**Background**

Vehicle builders who fit out fire engines for city brigades need a way to reach fires above their ladders. They ask for a tethered firefighting hexacopter drone that lifts a hose and its own power cable from the street and sprays into a window. Each builder fits it to one brigade's vehicle, pump and ground power unit. The maker is a small aircraft workshop.

**Goals**

- Carry 60 kg of hose, its contents and tether, and work at up to 100 m.
- Deliver at least 350 L/min of water at 6 bar at the nozzle, with the jet starting ahead of the rotors.
- Hover as long as the ground unit feeds it. If that power fails, fly on at full load for at least 2 minutes.
- Give the operator steady day and thermal pictures.
- Fold by hand, without tools, into a vehicle bay 2.1 m long, 1.6 m wide and 2.1 m high.
- One guarded radio command must make the aircraft's power bus dead, whatever feeds it.

**Constraints**

- 60 aircraft a year, at a making cost of about 50,000 euros each.
- Rotor span no more than 3.3 m, to fly from one cleared lane.
- No more than 75 kg without hose and tether, so that four people can lift it.
- Ground unit: 1000 V DC, 24 A, through an 8 mm tether with an optical fibre.
- Hose: 40 mm bore, 0.3 kg/m, with a Storz 38 coupling. The pump can reach 20 bar, and nothing may burst or tear loose at that pressure.
- Outdoors in rain and spray, from -40 to +60 °C.
- The workshop can't lay up carbon fibre, and two fitters assemble each aircraft with hand tools.

**Design reasoning**

**What has to be lifted**

I allow 60 kg for the aircraft, so with its payload it flies at 120 kg. The hose adds a plumb pull of 60 x 9.81 = 590 N, and I design for 600 N. A 16 mm nozzle passes about 420 L/min of water at 6 bar, and its recoil is 2 x 0.6 MPa x 201 mm² = 240 N. At the pump's full 20 bar it is 800 N, which lance and mounts must bear.

Six single rotors are the simplest layout. A motor of this class lifts 23 kg with a 914 mm propeller, so six lift 138 kg, which leaves too little to steer with. Doubling their disc area takes 1.29 m propellers and a span of about 4.05 m, against the 3.3 m allowed. I therefore put two rotors on each arm, one above and one below, turning opposite ways. Twelve lift 276 kg on paper; the lower ones lose some of that in the upper ones' wash. With the stations 1,000 mm from the centre, neighbouring propellers pass with 86 mm between tips, and the span is 2,914 mm.

**Power up a thin cable**

The ideal hover power over six discs of 0.656 m² is about 13 kW. At 60% overall efficiency that is 22 kW, or 380 A at a 58 V bus. No 8 mm tether carries that current, so the voltage comes down on board, in three 8 kW converters. They lose 4%, about 1 kW, so they hang into a vented belly box with their fans, while their sockets stay in a sealed bay between the decks.

Two 14-cell packs of 830 Wh join the bus through contactors. Together they hold 1,660 Wh, 4.5 minutes at 22 kW. Each arm draws at most 2 x 4.2 kW / 58 V = 145 A, so it has its own 150 A fuse on the copper bus bar. A coded stop receiver trips both contactors and the converters.

**Arms that fold two ways**

At full thrust an arm lifts 2 x 23 kg, or 451 N. Most arm tubes are 45 x 2 mm. The worst-loaded of these bears 253 N m where its spigot ends, 562 mm from the rotor: that gives 91 MPa, which 6061-T6 carries with a factor of over two. The inner tubes of the side arms have a 3 mm wall, because their drain hole, 612 mm from the rotor, lies on the side that lift stretches and triples the stress at its edge. With 2 mm that would be 3 x 99 = 298 MPa, and 6061-T6 may yield at 240 MPa; with 3 mm it is 3 x 71 = 212 MPa. Where the block's spigot ends, 692 mm from the rotor, 312 N m gives 80 MPa. Bought carbon tubes of the same size would save about 1 kg over the aircraft. The mass limit doesn't need that, and the cost aim speaks against it, so the tubes are aluminium, sawn to length, bonded and pegged.

If all six arms hang down for transport, the side propellers cut through those of the diagonal arms. All six could stand up, but I want some weight low in the vehicle. So the four diagonal arms fold up at the root, and the two side arms fold down at mid length. The price is a second kind of fold.

At the root, a hollow 7075 tongue swings on two short pins that leave the middle free for the leads. A sleeve with an M50 x 3 thread wedges on a 2 degree taper of the block's cheeks, so the joint has no play and the pins don't carry the flight moment of 451 N x 0.725 m = 327 N m. Thirteen turns free it. Screwed into a groove in the collar, it also holds the arm folded.

In the side fold the hinge lies under the tube, so thrust presses the butt faces shut. The latch above, an eye bolt with a thumb nut, only holds the pod's weight on the ground. Disc springs press two brake linings on the hinge lug for 14 N m of drag. Over 90 degrees that takes up 22 J, against about 21 J from a 4.4 kg outer arm that is let go. Friction varies by more than that margin, so the drag must be measured wet and dry, and stronger springs fitted if it falls short.

**A body of two plates**

Two 3 mm laser-cut decks, 64 mm apart, hold the six milled arm blocks between them. This makes a stiff box from flat sheet, where a single machined hub would be mostly chips. Dowels set each arm on the lower deck. Four pillars over the leg clamps share the landing load with the upper deck.

At 60 a year the canopy and belly box are vacuum-formed from ASA, which needs only a plug. Nose and antenna mast have bosses inside and are printed in PA12. Pod covers are another matter: upper and lower are the same piece, so 720 a year pay for one injection mould.

**Lance and hose**

The hose hangs under the centre, where its pull doesn't tip the aircraft. The nozzle ends 1,353 mm ahead of it, 30 mm beyond the foremost blade tips, and seen from above the lance runs between the two front rotor discs. It rises 5.7 degrees, so it passes under the rear cross bar and over the front one, with both bars at one height and one saddle design for both. The rise also gives back half of the 12 degrees or so that the aircraft leans into a 240 N recoil.

A hose fixed to the lance would bend it whenever the aircraft moves. Instead a banjo swings 58 degrees to each side about the inlet pipe, between two equal seals, and a ball-bearing swivel below takes the twist. The pipe is one turned piece, so no weld lies where the hose hangs. With 600 N midway between saddles 697 mm apart, the tail tube sees 75 N m where the pipe's spigot ends in it, or 27 MPa, and 3 x 25 = 75 MPa at its drain hole. A bought motorised ball valve shuts the lance.

The landing frames are bent from 25 x 2 mm tube, with welded cross bars. The tether is clamped to a leg, so its pull never reaches the plug.

**Steady pictures**

The rotors hover at 3,100 rpm, or 52 Hz. The bought gimbal hangs from a carrier that stands on four silicone balls of 1.8 N/mm each. Together they weigh about 0.64 kg and ring at 17 Hz, well below that. The autopilot stands on softer balls of its own.

**Putting it together**

The landing gear is welded and bolted first. Then come the lower deck, the converters from below, the bus bars, and the arms, built complete on the bench. Panels, upper deck and covers follow, then the lance, which goes in from the rear, and the propellers. Four latches free the canopy for the batteries. The leads run inside the arms, sealed at the folds; those of the side arms keep a loop between the decks for folding.

**Check against the brief**

- Payload 60 kg: thrust is enough on paper; to be tested with the coaxial loss.
- Height 100 m: missed with water. The hose holds 1.26 kg/m of it, so 60 kg is used up below 38 m. At 100 m the dry hose weighs 30 kg, and tether and contents share the other 30 kg, so only light compressed-air foam will do, and at low pressure: at 6 bar even 20:1 foam weighs 126 / (1 + 19/7) = 34 kg. To be tested. Full of water, that hose weighs 156 kg: is water below 38 m enough for the buyer?
- Flow: 420 L/min by calculation with 6 bar at the nozzle; whether the pump holds that through the hose is to be tested. Jet ahead of the rotors: met, by 30 mm measured along the plane of the arms.
- Endless hover: missed. The ground unit's 24 kW leaves 23 kW after the converters, before tether loss, against my 22 kW. But those 22 kW are for the 60 kg I allowed: at 68 kg hover takes 22 x (128/120)^1.5 = 24.2 kW, and the packs drain. At 46% overall efficiency it would take 28 kW even at 60 kg. Propellers of 1,016 mm must cut that, in a span of 3.22 m, on slower-wound motors, or their peaks blow the arm fuses. If they and the longer arms add 1.5 kg, hover takes 22 x (129.5/120)^1.5 x 914/1,016 = 22.2 kW. Tether loss eats into the 0.8 kW this leaves, so weight may have to come off too, and hover at full load is then to be measured.
- Two minutes without ground power: 4.1 minutes by energy at 24.2 kW, but not shown: at 51.8 V that already takes 234 A of the 240 A each pack may give, and below 50.4 V it takes more than that. The larger propellers must bring it down to 214 A at 51.8 V; then it is to be tested. 28 kW would overload the packs.
- Pictures: to be tested.
- Folded size: met, about 1.81 x 1.40 x 1.85 m in a bay of 2.1 x 1.6 x 2.1 m, with the propellers held upright on the diagonal arms, and fore and aft on the side arms. Folding needs no tools by design; whether the wedged sleeves always come free by hand is to be tested.
- Dead bus by radio: provided; to be tested on every aircraft.
- Span: met, 2.91 m of 3.3 m. Mass: estimated at 68 kg of the 75 kg allowed, 65 kg of parts and 3 kg of leads; to be weighed.
- Interfaces: tether, hose and coupling fit. At full output the converters would draw 25 A from the 24 A ground unit, so each is set to take no more than 8 A and leaves peaks to the packs. Power peaks are to be tested. Strength at 20 bar: to be proved by a pressure test, with 600 N on the coupling and 800 N on the nozzle.
- Rain, and -40 to +60 °C: to be tested, above all the converters in heat.
- Cost: not costed; parts and hours must be priced against the 50,000 euros before release. Aluminium tubes, formed shells and the single cover mould serve it.
- Workshop: no carbon lay-up, met, as only the bought propellers are carbon. Two fitters with hand tools: not shown. Welded parts and the pressed nuts of decks and bus bars must reach them finished, and the rest is to be tried on the first aircraft.

Some weak spots stay open. There is no hose release or weak link, so a snagged hose holds the aircraft. That need is missed: a guarded radio release above the coupling must drop the hose, though never under pressure or onto people. The root folds have no drag, and someone must lower those arms by hand. Leads and sleeve leave no room for a brake there, so a second person must hold the pod all the way down, and a yellow label round each of these arm tubes says so. Whether two people are always there I have yet to hear from the buyer; if not, these arms need a lowering strap. Nothing on the aircraft holds the folded propellers still, so twelve loose holders, not in the model yet, must travel with it for the road: each is a pair of padded socks for the blade ends, on a strap that goes round the arm tube. The drain hole in each side arm's inner tube lies on the side that lift stretches, and fatigue there is to be tested. To change an arm, the upper deck has to come off.

The radio drop for the hose and the larger propellers aren't in the model that follows yet, and they hold up its release. For the drop I have to work out a catch that carries the hose's 600 N and, at 20 bar over a 40 mm bore, another 2.5 kN, and that pressure keeps locked. For the propellers the motors have to be chosen. They also take longer arms and a longer lance, so the folded size must then be checked again, and so must the drag of the side folds, which has only 1 J to spare.

design.py (build123d, millimetres) builds the pieces and their assembly, and ends with product, the parts list, where each made piece names the folder of its shop programs. Its other words: bodies: what moves as one, the first standing still; joins: how the copies of a body hold; joints: a tree, each at 0 in the pose drawn; stops: copies that meet at the end of a range; cables: drawn only; order: each copy with the way it comes from, and how far; show: about six seconds of the product at work; yearly: how many are made in a year; spec: the ratings, loads, sizes and flows of such a product; drives: what moves each axis; tools: tool points with their payload; balances: it walks, flies, swims or balances. Part 1 of 4:

FILE: design.py
"""X runs along the lance, Y to the left. Heights in the sizes count from the plane of the arms."""
import math

from build123d import *


def sin(degrees):
    return math.sin(math.radians(degrees))


def cos(degrees):
    return math.cos(math.radians(degrees))


def tan(degrees):
    return math.tan(math.radians(degrees))


# ---------------------------------------------------------------- sizes
HOVER = 1800  # plane of the arms above the ground
ROTOR_R = 1000
ARM_ANGLES = (30, 90, 150, 210, 270, 330)
SIDE_ANGLES = (90, 270)  # these two fold down at mid length, the others up at the root
CLEAR = {3: 3.4, 4: 4.5, 5: 5.5, 6: 6.6}  # clearance holes, ISO 273 medium
PITCH = {3: 0.5, 4: 0.7, 5: 0.8, 6: 1.0}
CLINCH_HOLE = {4: 5.4, 6: 8.7}
LEAD_IN, DRAIN_D = 0.5, 3

DECK_T, DECK_GAP, DECK_FLAT, DECK_CORNER = 3, 64, 225, 243
DECK_TOP = DECK_GAP / 2 + DECK_T
PANEL_T, PANEL_OUT, PANEL_L, PANEL_PLAY = 2, 222, 184, 0.3
TAB_W, TAB_AT = 20, 62  # tabs of the panels in slots of the decks
BLOCK_L, BLOCK_W = 53, 60
BLOCK_BOLTS, BLOCK_THREAD = [(x, y) for x in (-43, -13) for y in (-21, 21)], 15  # tapped from both decks
BLOCK_DOWELS, DOWEL_D, DOWEL_L, DOWEL_HOLE = [(-43, 0), (-13, 0)], 4, 16, 15  # they locate each arm on the lower deck
PILLAR_AF, PILLAR_STUD, PILLAR_THREAD = 10, 10, 11  # pillars over the leg clamps share their load between the decks
WAY_D, WAY_SEAL_X, WAY_SEAL_L = 28, -16, 12  # cable way through blocks and folds, sealed round the leads in the root blocks and the knuckles

TUBE_D, TUBE_WALL, BOND = 45, 2, 0.1
SPIGOT_D, SPIGOT_L, SPIGOT_BORE = TUBE_D - 2 * TUBE_WALL - 2 * BOND, 65, 35
INNER_WALL = 3  # the inner tubes of the side arms have their drain hole on the side that lift stretches
INNER_SPIGOT_D = TUBE_D - 2 * INNER_WALL - 2 * BOND
PEG_HOLE, PEG_IN = 4.2, 50  # a screw M4 pegs each bonded joint, and ends short of the cable way

# Root fold, measured from the face of the block; its pivots lie under the sleeve
COLLAR_D, COLLAR_L, CHEEK_GAP, PIVOT_X, PIVOT_D, PIVOT_L = 57, 18, 30, 32, 8, 14
PIVOT_HOLE = PIVOT_D + 0.03  # the hardened pins are set in retaining compound, which leaves no hoop stress in the cheeks
CHEEK_R, ROOT_FOLD = 25.4, 93  # folded, an arm leans on its stop past centre
SEAT_X, SEAT_D, SEAT_TAPER = 19, 52.8, 2  # the sleeve wedges on the cheeks, short of the collar: no play is left, and the taper locks itself
PARK_R, PARK_FLOOR, PARK_TRAVEL = (25.8, 30), 20, 4.5  # folded, the sleeve screws down into a groove in the collar, which locks it
PARK_X = PIVOT_X - (PARK_FLOOR + 2) * tan(ROOT_FOLD - 90)
SLEEVE_D, SLEEVE_L, SLEEVE_PLAIN, SLEEVE_BORE = 59, 70, 42, 50.1
LOCK_D, LOCK_PITCH, LOCK_TRAVEL = 50, 3, 39  # thread M50 x 3
SLOT_FLOOR = round(PIVOT_X - SLEEVE_D / 2 / sin(ROOT_FOLD) - COLLAR_D / 2 * tan(ROOT_FOLD - 90), 1) - 0.1
STOP_RING = (42, 52, 2.5)  # support washer DIN 988, the far stop of the sleeve
EAR_R, EAR_GAP, EAR_W, EAR_HOLE = 17, 20, 29.8, 8.1  # hard anodising takes 0.03 of the play
TONGUE_FACE, TONGUE_NECK_D, TONGUE_THREAD = CHEEK_R + 0.1, 46, (33, SEAT_X + SLEEVE_L + LOCK_TRAVEL - PIVOT_X)
TONGUE_WEB, TONGUE_BORE = 30, 32
PELLET_D, PELLET_AT, PELLET_DEEP = 5, 45, 4.5  # a pellet in the thread keeps the sleeve from shaking loose
FOLD_LABEL = (80, 80, 0.2)  # from the inner end of the arm tube, length, thickness; it goes all round, to be read with the arm up or down

# Side fold, measured from its butt faces
FOLD_R, FOLD_D, FORK_L, KNUCKLE_L = 555, 50, 22, 44
HINGE_Z, HINGE_R, HINGE_D, HINGE_W, HINGE_GAP, BUSH_D, BUSH_L = -41, 12, 8, 40, 20, 10, 15
DRAG_D, DRAG_T, DISCS, DISC_T, DISC_CONE = 16, 1, 3, 0.9, 0.1  # disc springs press two linings on the lug with 2.9 kN: 14 N m of drag brakes the arm and keeps it folded
PRESSER_D, PRESSER_L, PRESSER_PLAY, PRESSER_LEAD = 16.5, 9, 0.03, 0.3  # the seat of the pressure bush also clears the disc springs
KEY_REACH, KEY_W, KEY_ROUND, KEY_PLAY = 15, 6, 3, 0.1  # a key keeps the bush from turning with its lining, so that no drag reaches bolt and nut
LUG_W = HINGE_GAP - 2 * DRAG_T
HINGE_ROOF = HINGE_Z + HINGE_R + 0.5
LATCH_Z, LATCH_TOP, LATCH_W, LATCH_SLOT, LATCH_LUG, LATCH_FLOOR = 39, 47, 20, 7.2, 14, 30
SWING_D, SWING_L, SWING_EYE = 6, 80, 14  # eye bolt DIN 444 LB M6 x 80, threaded up to its eye
NUT_SEAT_D, NUT_SEAT_DEEP = 12.5, 1.5  # the thumb nut sits in a recess, so that the bolt can't swing out
FOLD_WAIST, FOLD_FILLET = 27, 6.5
CONDUIT_D, CONDUIT_SEAT = 24.5, (25, 20)  # a corrugated conduit, fast in the knuckle, guards the leads and pushes them back as the fold shuts
SLACK_X, SLACK_Y = 110, 149  # the 64 that it draws out lie as a loop between the decks

# Pods, measured from the rotor axis
POD_R, POD_ROUND, POD_BELT, POD_H, POD_TOP_FLAT, POD_WALL, POD_SIDE = 88, 14, 36, 55, 62.5, 2, 67
PLATE_T, PLATE_Z, PLATE_R, PLATE_SIDE, PLATE_EYE = 4, 34, 82, 61, 32
HEAD_X, HEAD_W, NECK_D, NECK_END, TUBE_END = (-68, -46), 54, 53, -127, -52
HEAD_SCREWS = [(-62, -19), (-62, 19)]
POST_D, POST_THREAD = 10, 11
POSTS = [(-x, y) for x, y in HEAD_SCREWS]
COVER_SCREWS = [(70 * cos(a), 70 * sin(a)) for a in (30, 150, 210, 330)]
COVER_SEAT, COVER_FLOOR, POD_SEAM = PLATE_Z + PLATE_T, 3, 0.2
MOTOR_D, MOTOR_H, MOTOR_SEAT, MOTOR_SHAFT, STATOR_D, STACK = 118, 48, 52, 15, 104, (19, 37)
MOTOR_BEARING, MOTOR_BEARINGS = (28, 7), (7, 31)  # two 6902
MOTOR_SCREWS = [(25 * cos(a), 25 * sin(a)) for a in range(45, 360, 90)]
ESC_L, ESC_Y, ESC_H, ESC_PLAY = 72, (44, 65), 60, 0.5  # the speed controllers stand in the sides of the pod, with their fins in the wash
FIN_COUNT, FIN_PITCH, FIN_T, FIN_H = 12, 6, 2, 19
ESC_SOCKETS, ESC_SOCKET_Y, ESC_PHASE_Z = {"signal": -14, "power": 8, "link": 26}, 40, 20
ESC_SCREWS = [(-42, 50), (42, 50)]
PROP_R, HUB_D, HUB_H, PROP_PILOT = 457, 54, 12, 10  # 36 x 11.5 inch
PROP_SCREWS = [(15.5 * cos(a), 15.5 * sin(a)) for a in range(45, 360, 90)]
BLADE = [(20, 30, 9, 0), (50, 40, 9, 12), (100, 68, 9, 21), (160, 78, 8, 16), (260, 68, 6, 10),
         (360, 50, 4, 7.5), (430, 32, 2.6, 6), (PROP_R, 14, 1.2, 6)]  # radius, chord, thickness, angle

# Canopy and belly box
SHELL_WALL, SHELL_ROUND, SHELL_DRAFT = 2, 8, 3
GASKET_T, GASKET_W, GASKET_SQUEEZE = 5, 7, 1.6
CANOPY_RIM, CANOPY_SKIRT, CANOPY_EAVES = DECK_TOP + GASKET_T - GASKET_SQUEEZE, 60, 180
CANOPY_CORNER, CANOPY_SIDE_LEAN, CANOPY_END_LEAN = 240, 12, 37
CANOPY_TOP, CANOPY_CROWN = 192, 12  # low facets on the roof
BELLY_GAP, BELLY_FLOOR, BELLY_HALF, BELLY_LEAN = 8, -146, (140, 123), (9, 7)
BELLY_TOP, BELLY_FLANGE = -DECK_TOP - BELLY_GAP, (172, 151)
BELLY_WALL, FLANGE_T = 2, 2.2  # the sheet thins as it is drawn
BELLY_SCREWS = [(s * x, t * y) for x, y in ((112, 144), (165, 62)) for s in (1, -1) for t in (1, -1)]
VENT_D, VENT_PITCH, VENT_TOP, VENT_ROWS, VENT_COLUMNS = 11, 14.5, -59, 6, 15  # air comes in at the front, and leaves at the left wall and the rim
BELLY_DRAINS = [(x, y) for x in (-126, 126) for y in (-109, 109)]
CATCH_ANGLES = (60, 120, 240, 300)
CATCH_W, CATCH_PIVOT, CATCH_STAND, CATCH_HOOK = 18, -2, 8, 52
CATCH_SCREWS, KEEPER_SCREWS, KEEPER_Z = (6, 22), (-4.5, 4.5), 46
SWITCH_ANGLE, SWITCH_AT, SWITCH_W, SWITCH_HOLE = 300, 50, 52, 22.3
SOCKET_ANGLE, SOCKET_AT, SOCKET_D, PLUG_OUT, PLUG_DROP = 60, 50, 32, 48, 95  # the tether's socket, with room for a hand round its plug
END_SCREWS, END_HOLE = [(y, z) for y in (-24, 24) for z in (-17, 17)], 20

# Nose, camera and antenna
NOSE_L, NOSE_ROOT, NOSE_TIP, NOSE_FLOOR, NOSE_WALL = 116, (120, 58), (70, 34), -29, 3
CAMERA_X, CAMERA_DROP, CAMERA_D, CAMERA_W = 282, 97, 76, 62
CAMERA_SCREWS = [(21 * cos(a), 21 * sin(a)) for a in (0, 120, 240)]
CARRIER, CARRIER_DAMPERS = (76, 56, 2), [(x, y) for x in (-32, 32) for y in (-22, 22)]  # the gimbal hangs from a carrier that stands on dampers in the nose
HANGER_L, HANGER_HOLE = 25, 11  # its three standoffs pass through the camera plate with room to sway
NOSE_SCREWS, NOSE_PLATE_T = [(x, s * y) for x, y in ((20, 49), (107, 30)) for s in (1, -1)], 2
MAST_D, MAST_BORE, MAST_OUT, MAST_UP, MAST_BEND = 22, 14, 84, 72, 30
AERIAL_D, AERIAL_H, AERIAL_TAIL, AERIAL_TAIL_W = 72, 18, 90, 42
AERIAL_SCREWS = [(20, -22), (20, 22), (-AERIAL_TAIL + 8, 0)]
PILOT_D = 2.3  # for thread-forming screws 2.9

# Landing gear, measured in the leaning plane of a side frame from the middle of its top rail
LEG_D, LEG_WALL, LEG_BEND, LEG_LEAN, LEG_SPLAY = 25, 2, 50, 13.5, 14
RAIL_Y, RAIL_HALF, LEG_DROP = 180, 270, 612
ARCH_FOOT, ARCH_RISE, ARCH_SPLAY = 186, 186, 18
JOINT_DOWN, JOINT_L, JOINT_D, JOINT_BORE, JOINT_BOLT = 110, 64, 32, 25.4, 16
BAR_D, BAR_WALL, BAR_DOWN = 20, 3, 322
CLAMP_X, CLAMP_W, CLAMP_GAP, CLAMP_EDGE, CLAMP_ROUND = 85, 20, 0.5, 6, 2
LEG_CLAMP, LANCE_CAP, BAR_CAP = (LEG_D, 17, 17), (TUBE_D, 28, 27), (BAR_D, 16, 14)  # bore, bolt from the axis, height
TETHER_D, TETHER_GRIP, TETHER_OFF, TETHER_DOWN = 8, 11, 27, 525
RELIEF_D, RELIEF_L = 12, 90  # a rubber sleeve lines the tether's clamp and eases its bend
BOND_D, BOND_AT, BOND_Y = 4, (110, -160), -222  # a lead along the front right leg earths the landing gear at a band on the cross bar
SKID_DRAIN, BAR_VENT = 300, -150
RAIL_Z = -DECK_TOP - LEG_CLAMP[2]
BAR_X = RAIL_HALF + BAR_DOWN * tan(LEG_SPLAY)
BAR_Y, BAR_Z = RAIL_Y + BAR_DOWN * sin(LEG_LEAN), RAIL_Z - BAR_DOWN * cos(LEG_LEAN)
COPE_ANGLE = math.degrees(math.asin(cos(LEG_SPLAY) * sin(LEG_LEAN)))
BAR_HALF = BAR_Y - 7

# Lance, measured along it from the hose inlet
LANCE_RISE, LANCE_TAIL, LANCE_TIP = 5.7, -378, 1360
BAR_ALONG, BAR_OFF = BAR_X * cos(LANCE_RISE), BAR_X * sin(LANCE_RISE)
PORT_D, PORT_PITCH, PORT_DEEP, SEAL_D, FLOW_D = 41.91, 2.309, 35, 38, 28  # G 1 1/4, ISO 228
NIPPLE_IN, NIPPLE_COLLAR, NIPPLE_THREAD, NIPPLE_END, NIPPLE_GROOVE = 15, 14, (18, 32), 48, (41, 43.65, 34.8)
VALVE_X, VALVE_L, VALVE_D, VALVE_BALL = 235, 124, 56, 46
VALVE_PORT, STUB_THREAD = 18, (4, 17)  # the valve has plain ISO 228 ports, and its stubs are set in thread sealant
ACTUATOR_X, ACTUATOR_Y, ACTUATOR_TOP = (-25, 70), (42, 150), 40
# The pump is set for 6 bar at the nozzle: 420 L/min and 240 N of recoil. Lance and mounts bear its full 20 bar, and the 800 N of that jet
NOZZLE_L, NOZZLE_D, NOZZLE_TIP_D, NOZZLE_BORE, NOZZLE_GRIP, NOZZLE_CONE = 130, 49, 40, 16, 45, 68
TAIL_CAP, TAIL_DRAIN = 4, 20  # the tail is dry, and the lance empties through its inlet
TRAY_T, TRAY_X, TRAY_Y, TRAY_LIP = 2, (232, 384), (40, 160), 16
TRAY_Z, TRAY_CAPS = -BAR_OFF - BAR_CAP[2], (60, 140)
TRAY_SCREWS = [(x, y) for x in (255, 293) for y in (60, 132)]

# Hose inlet. A banjo swings about the lance between two equal seals, so that the pressure doesn't load it:
# in flight the hose hangs plumb, and on the ground it lies out through the arch of a skid. A swivel under it takes the twist.
BANJO_D, BANJO_BORE, BANJO_L, BANJO_PLAY, BANJO_SWING = 56, 46, 64, 0.2, 58
GALLERY_D, GALLERY_FLAT, GALLERY_RAMP = 49, 15, 4
BRANCH_W, BRANCH_L, BRANCH_D, BRANCH_THREAD, BRANCH_CORE, BRANCH_BORE = 44, 47, 33.25, 14, (30.5, 18), 25  # G 1, ISO 228
JOURNAL_D, SHOULDER_D, SHOULDER_L, TAIL_SPIGOT = 45.7, 52, 4, 60
SEAL_GROOVE, GUIDE_GROOVE = (20.5, 2.65, 42.8), (25.5, 4, 43)  # start from the middle, width, root diameter
CLIP_GROOVE, CLIP_T, CLIP_EDGE = (BANJO_L / 2 + BANJO_PLAY, 1.85, 42.5), 1.75, 4  # DIN 471 45 x 1.75
SWIVEL_D, SWIVEL_STUB, SWIVEL_END, COUPLING_TOP = 50, 12, -86, -98
HOSE_D, HOSE_BORE, HOSE_GRIP, COUPLING_D, COUPLING_L, COUPLING_THREAD = 50, 40, 45, 68, 99, 16
HOSE_L = HOVER + BAR_Z + COUPLING_TOP - COUPLING_L + HOSE_GRIP

# Power and avionics
CONVERTER, CONVERTER_TOP, CONVERTER_YS = (254, 58, 135), -5, (-70, 0, 70)
CONVERTER_SCREWS, CONVERTER_INLET, CONVERTER_LOOP = [(y, -50) for y in (-18, 18)], -21, (18, -11)  # the sockets lie in the dry bay between the decks
CONVERTER_FANS, FAN_W, FAN_PROUD = (-79.5, -118.5), 39, 4
SEAL_T, SEAL_LIP, SEAL_RIM = 2, 0.4, 8  # a rubber sheet closes the bay round the converters
BAFFLE_T, BAFFLE_Z, BAFFLE_GAP = 1.5, (-142, -42), 2  # it keeps the fans from drawing their own exhaust
RACK_T, RACK_W, RACK_FOOT, RACK_HIGH, RACK_BOLT_X = 2, 198, 26, 23, 145
BUS_X, BUS_Z, BUS_T, BUS_W, BUS_L = 30, 4, 3, 24, 284
BUS_TAPS = {"inner": 20, "middle": 46, "side": 93}
FUSE, FUSE_BORE, FUSE_FLANGE = (20, 20, 9), 8.4, 2
LUG_T, LUG_L, LUG_D, SMALL_LUG_D = 1.5, 28, 11, 6
ACCESS_D, EARTH_AT = 12, (-5, 166)
BOX_EAR, BOX_FLANGE = 7, 3
FUSE_BOX, FUSE_BOX_X = (76, 30, 26), 171
SUPPLY, SUPPLY_AT = (52, 28, 20), (98, 124)
CONTACTOR, CONTACTOR_AT = (126, 44, 30), (-18, 130)
BATTERY, BATTERY_Y, BATTERY_PLUG_Z, BATTERY_PLUG, BATTERY_LEAD_X = (214, 112, 130), 102, 88, (30, 34, 34), -125
CRADLE_T, CRADLE_LIP, STRAP_X, STRAP_W, STRAP_T = 1.5, 25, 60, 25, 1.5
DAMPER_AT, DAMPER_H, DAMPER_PLATE = (47, 22), 20, (110, 62, 3)  # the autopilot rings at 20 Hz on them, well under the rotors' 52
PILOT_BOX, PILOT_PITCH, PILOT_SCREWS = (80, 52, 22), 9, [(x, y) for x in (-30, 30) for y in (-18, 18)]
RADIO, RADIO_X, RADIO_SCREWS = (66, 90, 24), -150, [(x, y) for x in (-25, 25) for y in (-37, 37)]
RECEIVER, RECEIVER_AT, RECEIVER_SCREWS = (44, 32, 20), (138, -84), [(-16, 0), (16, 0)]
BOARD, BOARD_X, BOARD_STAND = (64, 124, 1.6), 150, 5
BOARD_SCREWS = [(x, y) for x in (-27, 27) for y in (-57, 57)]
ARM_PORTS = {a: (-26, 11 * (i - 2.5)) for i, a in enumerate((270, 330, 210, 150, 30, 90))}
PORTS = {"upper": (-26, 43), "lower": (-26, -43), "supply": (26, -42), "stop": (26, -25), "camera": (26, -8), "valve": (26, 10), "radio": (26, 27), "pilot": (26, 43)}
# Windows in the upper deck: width, length, places. The narrow ones also let a key reach the screws of nose and mast
WINDOWS = {"Wide": (26, 80, [(88, 0), (-88, 0)]), "Narrow": (16, 112, [(202, 0), (-202, 0)]),
           "Short": (22, 44, [(BATTERY_LEAD_X, s * CONTACTOR_AT[1]) for s in (1, -1)])}
TRIM_T, TRIM_LIP = 1, 3
STOP_HOLE, FIBRE_HOLE, BUSHING_D = (131, -123), (-150, 62), 16
VALVE_HOLE, BREATHER_HOLE, GLAND_D = (202, 30), (202, -30), 12
BATTERY_LEAD_D, POWER_D, PHASE_D, SIGNAL_D, THIN_D = 12, 8.5, 4, 4, 3
PAIR_Y, PAIR_Z, SIGNAL_Z = 5, -2, 6  # where the three leads lie in an arm

ARM_TUBE_FROM = DECK_CORNER + PIVOT_X + TONGUE_THREAD[1] + STOP_RING[2]
ARM_TUBE_L = ROTOR_R + TUBE_END - ARM_TUBE_FROM
INNER_TUBE_L = FOLD_R - FORK_L - DECK_CORNER
OUTER_TUBE_L = ROTOR_R + TUBE_END - FOLD_R - KNUCKLE_L
VALVE_FROM, TAIL_TO = VALVE_X - VALVE_L / 2, -CLIP_GROOVE[0] - CLIP_GROOVE[1] - CLIP_EDGE
LANCE_FROM, LANCE_TO = VALVE_X + VALVE_L / 2 + NIPPLE_COLLAR, LANCE_TIP - NOZZLE_L - NIPPLE_COLLAR

# Outlines of the turned pieces: (radius, z), or (radius, z, arc radius) for an arc that ends there
SLEEVE_OUT = [(SLEEVE_D / 2 - LEAD_IN, 0), (SLEEVE_D / 2, LEAD_IN), (SLEEVE_D / 2, SLEEVE_L - 4), (SLEEVE_D / 2 - 1.5, SLEEVE_L)]
SLEEVE_IN = [(SEAT_D / 2 + LEAD_IN, 0), (SEAT_D / 2 - LEAD_IN * tan(SEAT_TAPER), LEAD_IN), (SLEEVE_BORE / 2, (SEAT_D - SLEEVE_BORE) / 2 / tan(SEAT_TAPER)),
             (SLEEVE_BORE / 2, SLEEVE_PLAIN), (LOCK_D / 2, SLEEVE_PLAIN), (LOCK_D / 2, SLEEVE_L)]
CHEEK_OUT = [(COLLAR_D / 2, 0), (COLLAR_D / 2, COLLAR_L), *[(SEAT_D / 2 - (x - SEAT_X) * tan(SEAT_TAPER), x) for x in (COLLAR_L, PIVOT_X + CHEEK_R)]]
TONGUE_PEG, TONGUE_END = (TONGUE_THREAD[1] + STOP_RING[2] + d for d in (PEG_IN, SPIGOT_L))
TONGUE_OUT = [(TONGUE_NECK_D / 2, -EAR_R), (TONGUE_NECK_D / 2, TONGUE_THREAD[0]), (LOCK_D / 2, TONGUE_THREAD[0] + 2), (LOCK_D / 2, TONGUE_THREAD[1] - 2),
              (TONGUE_NECK_D / 2, TONGUE_THREAD[1]), (SPIGOT_D / 2, TONGUE_THREAD[1]), (SPIGOT_D / 2, TONGUE_END - 1), (SPIGOT_D / 2 - 1, TONGUE_END)]
TONGUE_IN = [(0, -EAR_R), (0, TONGUE_WEB), (TONGUE_BORE / 2, TONGUE_WEB), (TONGUE_BORE / 2, TONGUE_END)]
JOINT_OUT = [(JOINT_D / 2 - 1.5, -JOINT_L / 2), (JOINT_D / 2, 4 - JOINT_L / 2), (JOINT_D / 2, JOINT_L / 2 - 4), (JOINT_D / 2 - 1.5, JOINT_L / 2)]
JOINT_IN = [(JOINT_BORE / 2 + LEAD_IN, -JOINT_L / 2), (JOINT_BORE / 2, LEAD_IN - JOINT_L / 2), (JOINT_BORE / 2, JOINT_L / 2 - LEAD_IN), (JOINT_BORE / 2 + LEAD_IN, JOINT_L / 2)]
NOSE_D = SEAL_D - 0.1
NIPPLE_OUT = [(SPIGOT_D / 2 - 1, -NIPPLE_IN), (SPIGOT_D / 2, 1 - NIPPLE_IN), (SPIGOT_D / 2, 0), (TUBE_D / 2, 0), (TUBE_D / 2, NIPPLE_COLLAR), (NOSE_D / 2, NIPPLE_COLLAR),
              (NOSE_D / 2, NIPPLE_THREAD[0]), (PORT_D / 2, NIPPLE_THREAD[0]), (PORT_D / 2, NIPPLE_THREAD[1] - 2), (NOSE_D / 2, NIPPLE_THREAD[1]),
              (NOSE_D / 2, NIPPLE_END - 1), (NOSE_D / 2 - 0.6, NIPPLE_END)]
NIPPLE_BORE = [(FLOW_D / 2, -NIPPLE_IN), (FLOW_D / 2, NIPPLE_END)]
PORT_THREAD, PORT_RELIEF = 19, 23
PORT_IN = [(PORT_D / 2, 0), (PORT_D / 2, PORT_THREAD), (PORT_D / 2 + 0.2, PORT_THREAD), (PORT_D / 2 + 0.2, PORT_RELIEF), (SEAL_D / 2 + 0.5, PORT_RELIEF),
           (SEAL_D / 2, PORT_RELIEF + 1.5), (SEAL_D / 2, PORT_DEEP), (FLOW_D / 2, PORT_DEEP)]
NOZZLE_OUT = [(NOZZLE_D / 2 - 1, 0), (NOZZLE_D / 2, 1), (NOZZLE_D / 2, NOZZLE_GRIP), (NOZZLE_TIP_D / 2, NOZZLE_L - 3), (NOZZLE_TIP_D / 2 - 3, NOZZLE_L)]
NOZZLE_IN = [*PORT_IN, (NOZZLE_BORE / 2, NOZZLE_CONE), (NOZZLE_BORE / 2, NOZZLE_L)]
STUB = [(NOSE_D / 2, 0), (NOSE_D / 2, STUB_THREAD[0]), (PORT_D / 2, STUB_THREAD[0]), (PORT_D / 2, STUB_THREAD[1] - 2), (NOSE_D / 2, STUB_THREAD[1])]
VALVE_NIPPLE_OUT = [*NIPPLE_OUT[:5], *[(r, NIPPLE_COLLAR + z) for r, z in STUB]]
INLET_FROM, INLET_TO, INLET_FLOOR = TAIL_TO - TAIL_SPIGOT, VALVE_FROM + STUB_THREAD[1], -FLOW_D / 2
INLET_OUT = [(SPIGOT_D / 2 - 1, INLET_FROM), (SPIGOT_D / 2, INLET_FROM + 1), (SPIGOT_D / 2, TAIL_TO), (TUBE_D / 2, TAIL_TO), (TUBE_D / 2, -CLIP_GROOVE[0]), (JOURNAL_D / 2, 1 - CLIP_GROOVE[0]),
             (JOURNAL_D / 2, CLIP_GROOVE[0]), (SHOULDER_D / 2, CLIP_GROOVE[0]), (SHOULDER_D / 2, CLIP_GROOVE[0] + SHOULDER_L), (TUBE_D / 2, CLIP_GROOVE[0] + 2 * SHOULDER_L),
             (TUBE_D / 2, VALVE_FROM), *[(r, VALVE_FROM + z) for r, z in STUB]]
INLET_IN = [(TONGUE_BORE / 2, INLET_FROM), (TONGUE_BORE / 2, TAIL_TO), (0, TAIL_TO), (0, INLET_FLOOR), (FLOW_D / 2, INLET_FLOOR), (FLOW_D / 2, INLET_TO)]
INLET_GROOVES = {name: [(s * start, s * (start + wide), root) for s in sides]
                 for name, (start, wide, root), sides in (("seal", SEAL_GROOVE, (1, -1)), ("guide", GUIDE_GROOVE, (1, -1)), ("clip", CLIP_GROOVE, (-1,)))}
HALF_BANJO = [(GALLERY_D / 2, GALLERY_FLAT), (BANJO_BORE / 2, GALLERY_FLAT + GALLERY_RAMP), (BANJO_BORE / 2, BANJO_L / 2 - 2), (BANJO_BORE / 2 + 0.7, BANJO_L / 2)]  # ramps lead the seals in
BANJO_IN = [(r, -z) for r, z in reversed(HALF_BANJO)] + HALF_BANJO

FOOT = (Align.CENTER, Align.CENTER, Align.MIN)
HANG = (Align.CENTER, Align.CENTER, Align.MAX)
ALONG_X, ALONG_Y, FLIP = Rot(0, 90, 0), Rot(-90, 0, 0), Rot(180, 0, 0)  # where each turns Z to
BRANCH = Rot(0, 90 + LANCE_RISE, 0) * Pos(0, 0, BRANCH_L)  # the mouth of the banjo, which looks straight down


# ---------------------------------------------------------------- shared features
def turned(outside, inside=None):
    """A solid of revolution about Z between two outlines that both run upward."""
    inside = inside or [(0, outside[0][1]), (0, outside[-1][1])]
    with BuildPart() as piece:
        with BuildSketch(Plane.XZ):
            with BuildLine():
                for outline in (outside, inside):
                    for a, b in zip(outline, outline[1:]):
                        if len(b) == 3:
                            RadiusArc(a[:2], b[:2], -b[2])
                        else:
                            Line(a[:2], b)
                Line(outside[0][:2], inside[0][:2])
                Line(outside[-1][:2], inside[-1][:2])
            make_face()
        revolve(axis=Axis.Z)
    return piece.part


def hexagon(flat, corner=None, radius=0):
    """The outline of the body: a flat toward +X, corners cut off at the arms."""
    with BuildSketch() as outline:
        RegularPolygon(flat, 6, major_radius=False, rotation=30)
        if corner:
            RegularPolygon(corner, 6, major_radius=False, mode=Mode.INTERSECT)
        if radius:
            fillet(outline.vertices(), radius)
    return outline.sketch


def faceted(facets, inset):
    """A convex body with rounded edges, bounded by facets (point, outward normal) and shrunk by inset."""
    with BuildPart() as body:
        Box(900, 900, 900)
        for point, normal in facets:
            split(bisect_by=Plane(point - normal * SHELL_ROUND, z_dir=normal), keep=Keep.BOTTOM)
        offset(amount=SHELL_ROUND - inset, kind=Kind.ARC)
    return body.part


def facet(angle, out, z, lean):
    """A face that looks toward angle, stands out from the middle at height z, and leans in by lean."""
    return Vector(out * cos(angle), out * sin(angle), z), Vector(cos(lean) * cos(angle), cos(lean) * sin(angle), sin(lean))


def ring(bore, outside, high):
    with BuildPart() as piece:
        Cylinder(outside / 2, high, align=FOOT)
        Hole(bore / 2)
    return piece.part


# ---------------------------------------------------------------- centre frame
def deck_outline():
    with BuildSketch() as deck:
        add(hexagon(DECK_FLAT, DECK_CORNER, 6))
        with PolarLocations(DECK_CORNER, 6, ARM_ANGLES[0]):
            with Locations(*BLOCK_BOLTS):
                Circle(CLEAR[6] / 2, mode=Mode.SUBTRACT)
        with PolarLocations(PANEL_OUT - PANEL_T / 2, 6):
            with Locations((0, -TAB_AT), (0, TAB_AT)):
                Rectangle(PANEL_T + PANEL_PLAY, TAB_W + 2 * PANEL_PLAY, mode=Mode.SUBTRACT)
    return deck.sketch


def box_screws(size):
    return [(s * (size[0] / 2 + BOX_EAR), 0) for s in (1, -1)]


PILLARS, LEG_BOLTS = ([(x, s * (RAIL_Y + d)) for s in (1, -1) for x in (-CLAMP_X, CLAMP_X)] for d in (-LEG_CLAMP[1], LEG_CLAMP[1]))
RACK_BOLTS = [(x, y) for x in (RACK_BOLT_X, -RACK_BOLT_X) for y in CONVERTER_YS]
BOX_SCREWS = [(FUSE_BOX_X, y) for y, _ in box_screws(FUSE_BOX)] + [(x + d, s * y) for size, (x, y) in ((SUPPLY, SUPPLY_AT), (CONTACTOR, CONTACTOR_AT))
                                                                    for s in (1, -1) for d, _ in box_screws(size)]
DAMPERS = [(s * DAMPER_AT[0], t * DAMPER_AT[1]) for s in (1, -1) for t in (1, -1)]
GIMBAL_TOP = NOSE_FLOOR + DAMPER_H - HANGER_L
BUS_TAP_YS, BUS_END_YS = [s * y for y in BUS_TAPS.values() for s in (1, -1)], (CONTACTOR_AT[1], -CONTACTOR_AT[1])
BUS_SCREWS = [(x, y) for x in (BUS_X, -BUS_X) for y in (*CONVERTER_YS, *BUS_TAP_YS, *BUS_END_YS)]
CRADLE_SCREWS = [(-BATTERY[0] / 2 + 14, 0), (BATTERY[0] / 2 - 14, 0)]
UNIT_SCREWS = [(RADIO_X + x, y) for x, y in RADIO_SCREWS] + [(RECEIVER_AT[0] + x, RECEIVER_AT[1] + y) for x, y in RECEIVER_SCREWS]


def make_lower_deck():
    with BuildPart() as deck:
        with BuildSketch():
            add(deck_outline())
            with PolarLocations(DECK_CORNER, 6, ARM_ANGLES[0]):
                with Locations(BLOCK_DOWELS[0]):
                    SlotOverall(DOWEL_D + 1.2, DOWEL_D + 0.2, mode=Mode.SUBTRACT)
                with Locations(BLOCK_DOWELS[1]):
                    Circle(DOWEL_D / 2 + 0.1, mode=Mode.SUBTRACT)
            with Locations(*[(0, y) for y in CONVERTER_YS]):  # the converters hang through, and come out downward
                RectangleRounded(CONVERTER[0] + 3, CONVERTER[1] + 3, 2, mode=Mode.SUBTRACT)
            for d, places in ((CLEAR[5], PILLARS + LEG_BOLTS), (CLINCH_HOLE[4], RACK_BOLTS + BOX_SCREWS + BELLY_SCREWS),
                              (GLAND_D + 0.3, [VALVE_HOLE, BREATHER_HOLE]), (CLINCH_HOLE[6], [EARTH_AT, BOND_AT])):
                with Locations(*places):
                    Circle(d / 2, mode=Mode.SUBTRACT)
        extrude(amount=DECK_T)
    return deck.part


def make_upper_deck():
    with BuildPart() as deck:
        with BuildSketch():
            add(deck_outline())
            for wide, long, places in WINDOWS.values():
                with Locations(*places):
                    SlotOverall(long, wide, rotation=90, mode=Mode.SUBTRACT)
            Circle(16, mode=Mode.SUBTRACT)
            with Locations((0, BATTERY_Y), (0, -BATTERY_Y)):
                with GridLocations(2 * STRAP_X, BATTERY[1] + STRAP_T, 2, 2):
                    SlotOverall(STRAP_W + 6, 4, mode=Mode.SUBTRACT)
                with Locations(*CRADLE_SCREWS):
                    Circle(CLINCH_HOLE[4] / 2, mode=Mode.SUBTRACT)
            for d, places in ((CLEAR[5], PILLARS), (BUSHING_D, [STOP_HOLE, FIBRE_HOLE]), (CLEAR[3], DAMPERS + UNIT_SCREWS),
                              (4.2, [(BOARD_X + x, y) for x, y in BOARD_SCREWS]), (ACCESS_D, BUS_SCREWS)):
                with Locations(*places):
                    Circle(d / 2, mode=Mode.SUBTRACT)
        extrude(amount=DECK_T)
    return deck.part


def make_deck_pillar():
    with BuildPart() as pillar:
        with BuildSketch():
            RegularPolygon(PILLAR_AF / 2, 6, major_radius=False)
        extrude(amount=DECK_GAP)
        Cylinder(5 / 2, PILLAR_STUD, align=HANG)
        chamfer(pillar.edges().group_by(Axis.Z)[0], LEAD_IN)
        with Locations((0, 0, DECK_GAP)):
            Hole(5 / 2, PILLAR_THREAD)
    return pillar.part


def panel(holes):
    """A wall between two arms, lying flat: X along it, Y up, Z outward. holes: (diameter, places)."""
    with BuildPart() as wall:
        with BuildSketch():
            Rectangle(PANEL_L, DECK_GAP - PANEL_PLAY)
            with Locations((-TAB_AT, 0), (TAB_AT, 0)):
                RectangleRounded(TAB_W, 2 * DECK_TOP - 1, 1)
            for d, places in holes:
                with Locations(*places):
                    Circle(d / 2, mode=Mode.SUBTRACT)
        extrude(amount=PANEL_T)
    return wall.part


def make_side_panel():
    return panel([(CLEAR[3], [(0, z) for z in CATCH_SCREWS])])


def make_switch_panel():
    return panel([(CLEAR[3], [(0, z) for z in CATCH_SCREWS]), (SWITCH_HOLE, [(SWITCH_AT, 0)])])


def make_socket_panel():
    return panel([(CLEAR[3], [(0, z) for z in CATCH_SCREWS]), (SOCKET_D + 0.3, [(SOCKET_AT, 0)])])


def make_end_panel():
    return panel([(CLEAR[3], END_SCREWS), (END_HOLE, [(0, 0)])])


def block_body():
    """What both kinds of block have between the decks."""
    with BuildPart() as block:
        with Locations((-BLOCK_L / 2, 0, 0)):
            Box(BLOCK_L, BLOCK_W, DECK_GAP)
        with Locations((0, 0, DECK_GAP / 2), (0, 0, -DECK_GAP / 2)):
            with Locations(*BLOCK_BOLTS):
                Hole(6 / 2, BLOCK_THREAD)
        with Locations(*[(x, y, -DECK_GAP / 2) for x, y in BLOCK_DOWELS]):
            Hole(DOWEL_D / 2, DOWEL_HOLE)
    return block.part


def peg(x, d):
    """On the left of a round of diameter d about X, looking out."""
    return Pos(x, d / 2, 0) * ALONG_Y


def make_root_block():
    with BuildPart() as block:
        add(block_body())
        with Locations(ALONG_X):
            add(turned(CHEEK_OUT))
        with Locations((SLOT_FLOOR, 0, 0)):
            Box(100, CHEEK_GAP, 100, align=(Align.MIN, Align.CENTER, Align.CENTER), mode=Mode.SUBTRACT)
        with BuildSketch(Plane.XZ):  # the upper corners clear the swing; the lower ones are the open stop
            with Locations((PIVOT_X, 0)):
                Rectangle(40, 40, align=Align.MIN)
                Circle(CHEEK_R, mode=Mode.SUBTRACT)
                Circle(PIVOT_HOLE / 2)
        extrude(amount=BLOCK_W, both=True, mode=Mode.SUBTRACT)
        with BuildSketch(Plane.XY.offset(PARK_FLOOR)):
            with Locations((PARK_X, 0)):
                Circle(PARK_R[1])
                Circle(PARK_R[0], mode=Mode.SUBTRACT)
                Rectangle(80, CHEEK_GAP - 2, mode=Mode.SUBTRACT)
        extrude(amount=COLLAR_D / 2 - PARK_FLOOR, mode=Mode.SUBTRACT)
        with Locations(ALONG_X):
            Hole(WAY_D / 2)
    return block.part


def make_side_block():
    with BuildPart() as block:
        add(block_body())
        with BuildSketch(Plane.YZ):
            Circle(INNER_SPIGOT_D / 2)
        extrude(amount=SPIGOT_L)
        chamfer(block.edges().group_by(Axis.X)[-1], LEAD_IN)
        with Locations(ALONG_X):
            Hole(WAY_D / 2)
        with Locations(peg(PEG_IN, INNER_SPIGOT_D)):
            Hole(4 / 2, INNER_SPIGOT_D / 2)
    return block.part


def make_way_seal():
    with BuildPart() as seal:
        with BuildSketch(Plane.YZ):
            Circle(WAY_D / 2 + 0.3)
            for d, places in ((POWER_D, [(-PAIR_Y, PAIR_Z), (PAIR_Y, PAIR_Z)]), (SIGNAL_D, [(0, SIGNAL_Z)])):
                with Locations(*places):
                    Circle(d / 2, mode=Mode.SUBTRACT)
        extrude(amount=WAY_SEAL_L)
    return seal.part


# ---------------------------------------------------------------- arms and folds
def tube(length, pegs=(), drains=(), wall=TUBE_WALL):
    with BuildPart() as piece:
        with BuildSketch(Plane.YZ):
            Circle(TUBE_D / 2)
            Circle(TUBE_D / 2 - wall, mode=Mode.SUBTRACT)
        extrude(amount=length)
        for d, place in tube_holes(pegs, drains):
            with Locations(place):
                Hole(d / 2, 2 * TUBE_WALL)
    return piece.part


def tube_holes(pegs, drains=()):
    return [(PEG_HOLE, peg(x, TUBE_D)) for x in pegs] + [(DRAIN_D, Pos(x, 0, -TUBE_D / 2) * FLIP) for x in drains]


ARM_TUBE_HOLES, OUTER_TUBE_HOLES = ([(PEG_IN, length - PEG_IN)] for length in (ARM_TUBE_L, OUTER_TUBE_L))
INNER_TUBE_HOLES = [(PEG_IN, INNER_TUBE_L - PEG_IN), (INNER_TUBE_L / 2,)]  # what seeps in at the fold drains here
TAIL_TUBE_HOLES = [(TAIL_TO - LANCE_TAIL - PEG_IN,), (TAIL_TO - LANCE_TAIL - TAIL_SPIGOT - TAIL_DRAIN,)]


def make_arm_tube():
    return tube(ARM_TUBE_L, *ARM_TUBE_HOLES)


def make_inner_tube():
    return tube(INNER_TUBE_L, *INNER_TUBE_HOLES, wall=INNER_WALL)


def make_outer_tube():
    return tube(OUTER_TUBE_L, *OUTER_TUBE_HOLES)


PELLET = Pos(LOCK_D / 2, 0, PELLET_AT) * ALONG_X
TONGUE_TAP, INLET_TAP = (Pos(0, 0, z) * peg(0, SPIGOT_D) for z in (TONGUE_PEG, TAIL_TO - PEG_IN))


def make_arm_tongue():
    with BuildPart() as tongue:
        add(turned(TONGUE_OUT, TONGUE_IN))
        with Locations((0, 0, TONGUE_WEB + 2)):
            Box(60, EAR_GAP, 60, align=HANG, mode=Mode.SUBTRACT)
        with Locations((0, EAR_W / 2 + 10, TONGUE_FACE), (0, -EAR_W / 2 - 10, TONGUE_FACE)):
            Box(60, 20, 60, align=HANG, mode=Mode.SUBTRACT)
        with Locations((EAR_R + 10, 0, TONGUE_FACE), (-EAR_R - 10, 0, TONGUE_FACE)):
            Box(20, 60, 60, align=HANG, mode=Mode.SUBTRACT)
        with BuildSketch(Plane.XZ):
            Rectangle(60, 30, align=(Align.CENTER, Align.MAX))
            Circle(EAR_R, mode=Mode.SUBTRACT)
            Circle(EAR_HOLE / 2)
        extrude(amount=LOCK_D, both=True, mode=Mode.SUBTRACT)
        with Locations(TONGUE_TAP):
            Hole(4 / 2, SPIGOT_D / 2)
        with Locations(PELLET):
            Hole(PELLET_D / 2, PELLET_DEEP)
    return tongue.part


def make_lock_sleeve():
    return turned(SLEEVE_OUT, SLEEVE_IN)


def fold_section():
    """Across the side fold: round at the tube, drawn out to the hinge below and the latch above."""
    with BuildSketch() as section:
        Polygon((-HINGE_W / 2, HINGE_Z - HINGE_R), (HINGE_W / 2, HINGE_Z - HINGE_R), (HINGE_W / 2, HINGE_ROOF), (FOLD_D / 2, -12), (FOLD_D / 2, 12),
                (LATCH_W / 2, FOLD_WAIST), (LATCH_W / 2, LATCH_TOP), (-LATCH_W / 2, LATCH_TOP), (-LATCH_W / 2, FOLD_WAIST),
                (-FOLD_D / 2, 12), (-FOLD_D / 2, -12), (-HINGE_W / 2, HINGE_ROOF), align=None)
        fillet([v for v in section.vertices() if abs(v.X) == FOLD_D / 2], 20)
        fillet([v for v in section.vertices() if abs(v.Y - FOLD_WAIST) < 0.01 or abs(v.Y - HINGE_ROOF) < 0.01], 11)
    return section.sketch


def presser_outline(play=0, key_play=0):
    """The seat of the pressure bush with its keyway toward -X; with play, the bush itself."""
    with BuildSketch() as outline:
        Circle(PRESSER_D / 2 - play)
        SlotOverall(KEY_REACH - key_play, KEY_W - 2 * key_play, align=(Align.MAX, Align.CENTER))
        fillet(outline.edges().filter_by(GeomType.LINE).vertices().group_by(Axis.X)[-1], KEY_ROUND)
    return outline.sketch


def make_fold_fork():
    with BuildPart() as fork:
        with BuildSketch(Plane.YZ.offset(-FORK_L)):
            add(fold_section())
        extrude(amount=FORK_L)
        with Locations(Pos(0, 0, HINGE_Z) * ALONG_Y):
            Cylinder(HINGE_R, HINGE_W)
        with BuildSketch(Plane.YZ.offset(-FORK_L)):
            Circle(INNER_SPIGOT_D / 2)
        extrude(amount=-SPIGOT_L)
        chamfer(fork.edges().group_by(Axis.X)[0], LEAD_IN)
        with Locations((0, 0, HINGE_ROOF)):
            Box(60, HINGE_GAP, 40, align=HANG, mode=Mode.SUBTRACT)
        with Locations((0, 0, LATCH_FLOOR)):
            Box(60, LATCH_SLOT, 40, align=FOOT, mode=Mode.SUBTRACT)
        with Locations(ALONG_X):
            CounterSinkHole(WAY_D / 2, WAY_D / 2 + 2 * LEAD_IN, counter_sink_angle=90)
        for x, z, d in ((0, HINGE_Z, HINGE_D), (-FORK_L / 2, LATCH_Z, SWING_D)):
            with Locations(Pos(x, 0, z) * ALONG_Y):
                Hole(d / 2)
        with BuildSketch(Plane.XZ):
            with Locations((0, HINGE_Z)):
                add(presser_outline())
        extrude(amount=-HINGE_W / 2, mode=Mode.SUBTRACT)
        with Locations(peg(-FORK_L - PEG_IN, INNER_SPIGOT_D)):
            Hole(4 / 2, INNER_SPIGOT_D / 2)
    return fork.part


def make_fold_knuckle():
    heel = HINGE_Z - HINGE_ROOF  # the heel meets the roof of the fork when the arm hangs
    with BuildPart() as knuckle:
        with BuildSketch(Plane.YZ):
            add(fold_section())
        extrude(amount=KNUCKLE_L)
        with Locations((0, 0, HINGE_ROOF)):
            Box(100, 60, 40, align=HANG, mode=Mode.SUBTRACT)
        with BuildSketch(Plane.XZ) as lug:
            Polygon((heel, HINGE_Z - HINGE_R), (HINGE_R, HINGE_Z - HINGE_R), (KNUCKLE_L, HINGE_ROOF - 4), (KNUCKLE_L, HINGE_ROOF), (0, HINGE_ROOF),
                    (0, HINGE_Z + HINGE_R), (heel, HINGE_Z + HINGE_R), align=None)
            fillet([v for v in lug.vertices() if v.X < -1 and v.Y > HINGE_Z], HINGE_R)
        extrude(amount=LUG_W / 2, both=True)
        with BuildSketch(Plane.XZ):
            with Locations((KNUCKLE_L - LATCH_LUG, FOLD_WAIST)):
                RectangleRounded(60, 60, FOLD_FILLET, align=(Align.MAX, Align.MIN))
        extrude(amount=FOLD_D, both=True, mode=Mode.SUBTRACT)
        with BuildSketch(Plane.YZ.offset(KNUCKLE_L)):
            Circle(SPIGOT_D / 2)
        extrude(amount=SPIGOT_L)
        chamfer(knuckle.edges().group_by(Axis.X)[-1], LEAD_IN)
        with Locations((KNUCKLE_L, 0, LATCH_Z - SWING_D / 2)):
            Box(60, LATCH_SLOT, 40, align=FOOT, mode=Mode.SUBTRACT)
        with Locations(Pos(KNUCKLE_L, 0, LATCH_Z) * ALONG_X):
            Hole(NUT_SEAT_D / 2, NUT_SEAT_DEEP)
        with Locations(ALONG_X * FLIP):
            CounterSinkHole(WAY_D / 2, WAY_D / 2 + 2 * LEAD_IN, counter_sink_angle=90)
        with Locations(Pos(0, 0, HINGE_Z) * ALONG_Y):
            Hole(BUSH_D / 2)
        with Locations(peg(KNUCKLE_L + PEG_IN, SPIGOT_D)):
            Hole(4 / 2, SPIGOT_D / 2)
    return knuckle.part


def make_pressure_bush():
    with BuildPart() as bush:
        extrude(presser_outline(PRESSER_PLAY, KEY_PLAY), amount=PRESSER_L)
        chamfer(bush.edges().group_by(Axis.Z)[0], PRESSER_LEAD)
        Hole(HINGE_D / 2)
    return bush.part


# ---------------------------------------------------------------- pods
HEAD_THREAD = 11


def make_pod_socket():
    with BuildPart() as socket:
        with BuildSketch(Plane.YZ.offset(HEAD_X[0])):
            RectangleRounded(HEAD_W, 2 * PLATE_Z, 2)
        extrude(amount=HEAD_X[1] - HEAD_X[0])
        with BuildSketch(Plane.YZ.offset(NECK_END)):
            Circle(NECK_D / 2)
        extrude(amount=HEAD_X[0] - NECK_END)
        with BuildSketch(Plane.YZ.offset(NECK_END)):
            Circle(TUBE_D / 2 + BOND)
        extrude(amount=TUBE_END - NECK_END, mode=Mode.SUBTRACT)
        chamfer(socket.edges().group_by(Axis.X)[0], LEAD_IN)
        with Locations(ALONG_X):
            Hole(SPIGOT_BORE / 2)
        with Locations(peg(TUBE_END - PEG_IN, NECK_D)):
            Hole(4 / 2, NECK_D / 2)
        with Locations(Pos(0, 0, PLATE_Z), FLIP * Pos(0, 0, PLATE_Z)):
            with Locations(*HEAD_SCREWS):
                Hole(5 / 2, HEAD_THREAD)
    return socket.part


PLATE_TAPS = [(3, COVER_SCREWS), (4, ESC_SCREWS + [(x, -y) for x, y in ESC_SCREWS])]


def make_motor_plate():
    with BuildPart() as plate:
        with BuildSketch() as outline:
            RegularPolygon(PLATE_R, 6, rotation=30)
            Rectangle(2 * PLATE_R, 2 * PLATE_SIDE, mode=Mode.INTERSECT)
            fillet(outline.vertices(), POD_ROUND)
            Circle(PLATE_EYE / 2, mode=Mode.SUBTRACT)
            with Locations((46, 0)):
                Circle(14, mode=Mode.SUBTRACT)
            with Locations((0, 38), (0, -38)):
                SlotOverall(50, 18, mode=Mode.SUBTRACT)
            for d, places in ((CLEAR[5], MOTOR_SCREWS + HEAD_SCREWS + POSTS), *PLATE_TAPS):
                with Locations(*places):
                    Circle(d / 2, mode=Mode.SUBTRACT)
        extrude(amount=PLATE_T)
    return plate.part


def make_pod_post():
    with BuildPart() as post:
        Cylinder(POST_D / 2, 2 * PLATE_Z)
        with Locations(Pos(0, 0, PLATE_Z), FLIP * Pos(0, 0, PLATE_Z)):
            Hole(5 / 2, POST_THREAD)
    return post.part


def pod_body(inset):
    belt, draft = POD_R * cos(30), POD_BELT / 2 * tan(SHELL_DRAFT)
    with BuildPart() as body:
        for z, flat, radius in ((POD_SEAM, belt + draft, POD_ROUND + draft), (POD_BELT - inset / 3, belt - draft, POD_ROUND - draft), (POD_H - inset, POD_TOP_FLAT + inset / 2, POD_TOP_FLAT - 8)):
            with BuildSketch(Plane.XY.offset(z)) as row:
                RegularPolygon(flat - inset, 6, major_radius=False, rotation=30)
                fillet(row.vertices(), radius - inset)
        loft(ruled=True)
        for angle in (90, 270):
            point, normal = facet(angle, POD_SIDE - inset, 0, SHELL_DRAFT)
            split(bisect_by=Plane(point, z_dir=normal), keep=Keep.BOTTOM)
    return body.part


def pod_wells():
    """The room over the heads of the cover's screws."""
    with BuildPart() as wells:
        with Locations(*[(x, y, COVER_SEAT + COVER_FLOOR) for x, y in COVER_SCREWS]):
            Cone(3.3, 3.3 + 20 * tan(1), 20, align=FOOT)
    return wells.part

def make_pod_cover():
    with BuildPart() as cover:
        with Locations(*[(x, y, COVER_SEAT) for x, y in COVER_SCREWS]):
            Cone(5, 5 + 20 * tan(1), 20, align=FOOT)
        add(pod_body(POD_WALL / 2), mode=Mode.INTERSECT)
        add(pod_body(0) - pod_body(POD_WALL))
        Hole(MOTOR_D / 2 + 1.5)
        with Locations(Pos(-POD_R, 0, 0) * ALONG_X):
            Cylinder(NECK_D / 2 + 0.5, 50, mode=Mode.SUBTRACT)
        with BuildSketch(Plane.XZ):  # notches for the speed controllers
            high = ESC_H / 2 + ESC_PLAY
            Trapezoid(ESC_L + 2 * (ESC_PLAY + high * tan(1)), high, 89, align=(Align.CENTER, Align.MIN))
        extrude(amount=POD_R, both=True, mode=Mode.SUBTRACT)
        add(pod_wells(), mode=Mode.SUBTRACT)
        with Locations(*COVER_SCREWS):
            Hole(CLEAR[3] / 2)
        with BuildSketch(Plane.YZ):  # cooling slots on the seam
            with GridLocations(20, 0, 3, 1):
                SlotOverall(15, 4)
        extrude(amount=POD_R, mode=Mode.SUBTRACT)
    return cover.part


def make_motor_base():
    hub, seat = 36 / 2, MOTOR_BEARING[0] / 2
    low, high = MOTOR_BEARINGS
    with BuildPart() as base:
        add(turned([(54, 0), (57, 3), (57, 13), (53, 13), (53, 5), (31, 5), (31, 12), (hub, 12), (hub, high + MOTOR_BEARING[1])],
                   [(0, 0), (0, 2), (seat, 2), (seat, low + MOTOR_BEARING[1]), (seat - 2, low + MOTOR_BEARING[1]), (seat - 2, high), (seat, high), (seat, high + MOTOR_BEARING[1])]))
        with PolarLocations(42, 6):
            Hole(8)
        with Locations(FLIP):
            with Locations(*MOTOR_SCREWS):
                Hole(5 / 2, 10)
    return base.part


def make_motor_windings():
    with BuildPart() as stator:
        with BuildSketch(Plane.XY.offset(STACK[0])):
            Circle(STATOR_D / 2)
            with PolarLocations(STATOR_D / 2 - 7, 18):
                Rectangle(18, 2.5, mode=Mode.SUBTRACT)
            Circle(36 / 2, mode=Mode.SUBTRACT)
        extrude(amount=STACK[1] - STACK[0])
    return stator.part


def make_motor_bearing():
    return ring(MOTOR_SHAFT, *MOTOR_BEARING)


def make_motor_bell():
    rim, gap, shaft = MOTOR_D / 2, STATOR_D / 2 + 0.6, MOTOR_SHAFT / 2 - 0.02
    low, high = MOTOR_BEARINGS[0] - 0.05, MOTOR_BEARINGS[1] + MOTOR_BEARING[1] + 0.05
    with BuildPart() as bell:
        add(turned([(10, 3), (10, low), (shaft, low), (shaft, high), (10, high), (10, 41), (24, 41), (24, 44), (gap, 44), (gap, 15), (rim, 15),
                    (rim, MOTOR_H - 4), (rim - 4, MOTOR_H), (23, MOTOR_H), (23, MOTOR_SEAT), (PROP_PILOT / 2 - 0.02, MOTOR_SEAT), (PROP_PILOT / 2 - 0.02, MOTOR_SEAT + 6)]))
        with PolarLocations(39, 6):
            Hole(9)
        with Locations((0, 0, MOTOR_SEAT)):
            with Locations(*PROP_SCREWS):
                Hole(4 / 2, 10)
    return bell.part


def make_speed_controller():
    with BuildPart() as case:
        with Locations((0, ESC_Y[0], 0)):
            Box(ESC_L, ESC_Y[1] - ESC_Y[0], ESC_H, align=(Align.CENTER, Align.MIN, Align.CENTER))
        with Locations((0, ESC_Y[1], 0)):
            with GridLocations(FIN_PITCH, 0, FIN_COUNT, 1):
                Box(FIN_T, FIN_H, ESC_H, align=(Align.CENTER, Align.MIN, Align.CENTER))
        with Locations(*[(x, ESC_SOCKET_Y, 0) for x in ESC_SOCKETS.values()], (0, ESC_SOCKET_Y, ESC_PHASE_Z)):  # keyed sockets
            Box(15, ESC_Y[0] - ESC_SOCKET_Y, 18, align=(Align.CENTER, Align.MIN, Align.CENTER))
        with Locations((0, ESC_SCREWS[0][1], PLATE_Z)):
            Box(ESC_L + 22, 12, PLATE_Z - ESC_H / 2, align=HANG)
        with Locations(*ESC_SCREWS):
            Hole(CLEAR[4] / 2)
    return case.part


def propeller(hand):
    """Two twisted blades; hand 1 lifts when it turns anticlockwise, seen from above."""
    with BuildPart() as blade:
        for r, chord, thick, angle in BLADE:
            with BuildSketch(Plane.YZ.offset(r)):
                with BuildLine():
                    for side in (0.7, -0.3):
                        foil = [((0.4 - s) * chord, (side * h - 0.2) * thick) for s, h in ((0, 0), (0.06, 0.6), (0.3, 1), (0.65, 0.7), (1, 0))]
                        Spline(*[(hand * (y * cos(angle) - z * sin(angle)), y * sin(angle) + z * cos(angle)) for y, z in foil])
                make_face()
        loft()
    with BuildPart() as prop:
        Cylinder(HUB_D / 2, HUB_H)
        with PolarLocations(0, 2):
            add(blade.part)
        Hole(PROP_PILOT / 2)
        with Locations(*PROP_SCREWS):
            Hole(CLEAR[4] / 2)
    return prop.part


def make_propeller_ccw():
    return propeller(1)


def make_propeller_cw():
    return propeller(-1)


# ---------------------------------------------------------------- shells
def canopy_body(inset):
    knee = PANEL_OUT - (CANOPY_SKIRT - CANOPY_RIM) * tan(SHELL_DRAFT)
    facets = [facet(0, 0, 0, -90), facet(0, 0, CANOPY_TOP, 90)]
    for angle in range(0, 360, 60):
        lean = CANOPY_SIDE_LEAN if angle % 180 else CANOPY_END_LEAN
        facets += [facet(angle, PANEL_OUT, CANOPY_RIM, SHELL_DRAFT), facet(angle + 30, CANOPY_CORNER, CANOPY_RIM, SHELL_DRAFT), facet(angle, knee, CANOPY_SKIRT, lean),
                   facet(angle, knee - (CANOPY_EAVES - CANOPY_SKIRT) * tan(lean), CANOPY_EAVES, 90 - CANOPY_CROWN)]
    return faceted(facets, inset)


def panel_place(angle):
    """On the outer face of a panel: X along it, Y up, Z outward."""
    return Rot(0, 0, angle) * Location(Plane.YZ.offset(PANEL_OUT))


KEEPERS = [panel_place(a) * Pos(0, CANOPY_RIM, 0) * Rot(-SHELL_DRAFT, 0, 0) * Pos(0, KEEPER_Z - CANOPY_RIM, 0) for a in CATCH_ANGLES]
KEEPER_HOLES = [keeper * Pos(x, 0, 0) for keeper in KEEPERS for x in KEEPER_SCREWS]


def make_canopy():
    with BuildPart() as canopy:
        add(canopy_body(0))
        add(canopy_body(SHELL_WALL), mode=Mode.SUBTRACT)
        split(bisect_by=Plane.XY.offset(CANOPY_RIM))
        with Locations(*KEEPER_HOLES):
            Cylinder(CLEAR[3] / 2, 10, mode=Mode.SUBTRACT)
    return canopy.part


def make_canopy_gasket():
    with BuildPart() as gasket:
        with BuildSketch():
            add(hexagon(DECK_FLAT - 1, DECK_CORNER - 1, 6))
            add(hexagon(DECK_FLAT - 1 - GASKET_W, DECK_CORNER - 1 - GASKET_W, 3), mode=Mode.SUBTRACT)
        extrude(amount=GASKET_T)
    return gasket.part


BELLY_WALLS = {a: facet(a, BELLY_HALF[a // 90 % 2], BELLY_FLOOR, -BELLY_LEAN[a // 90 % 2]) for a in range(0, 360, 90)}
BELLY_VENTS = [Location(Plane(point, x_dir=(-sin(a), cos(a), 0), z_dir=normal)) * Pos((i - (VENT_COLUMNS - 1) / 2) * VENT_PITCH, VENT_TOP - row * VENT_PITCH - BELLY_FLOOR, 0)
               for a, (point, normal) in BELLY_WALLS.items() if a in (0, 90) for row in range(VENT_ROWS) for i in range(VENT_COLUMNS)]


def belly_body(inset):
    return faceted([*BELLY_WALLS.values(), facet(0, 0, BELLY_FLOOR, -90), facet(0, 0, 0, 90)], inset)
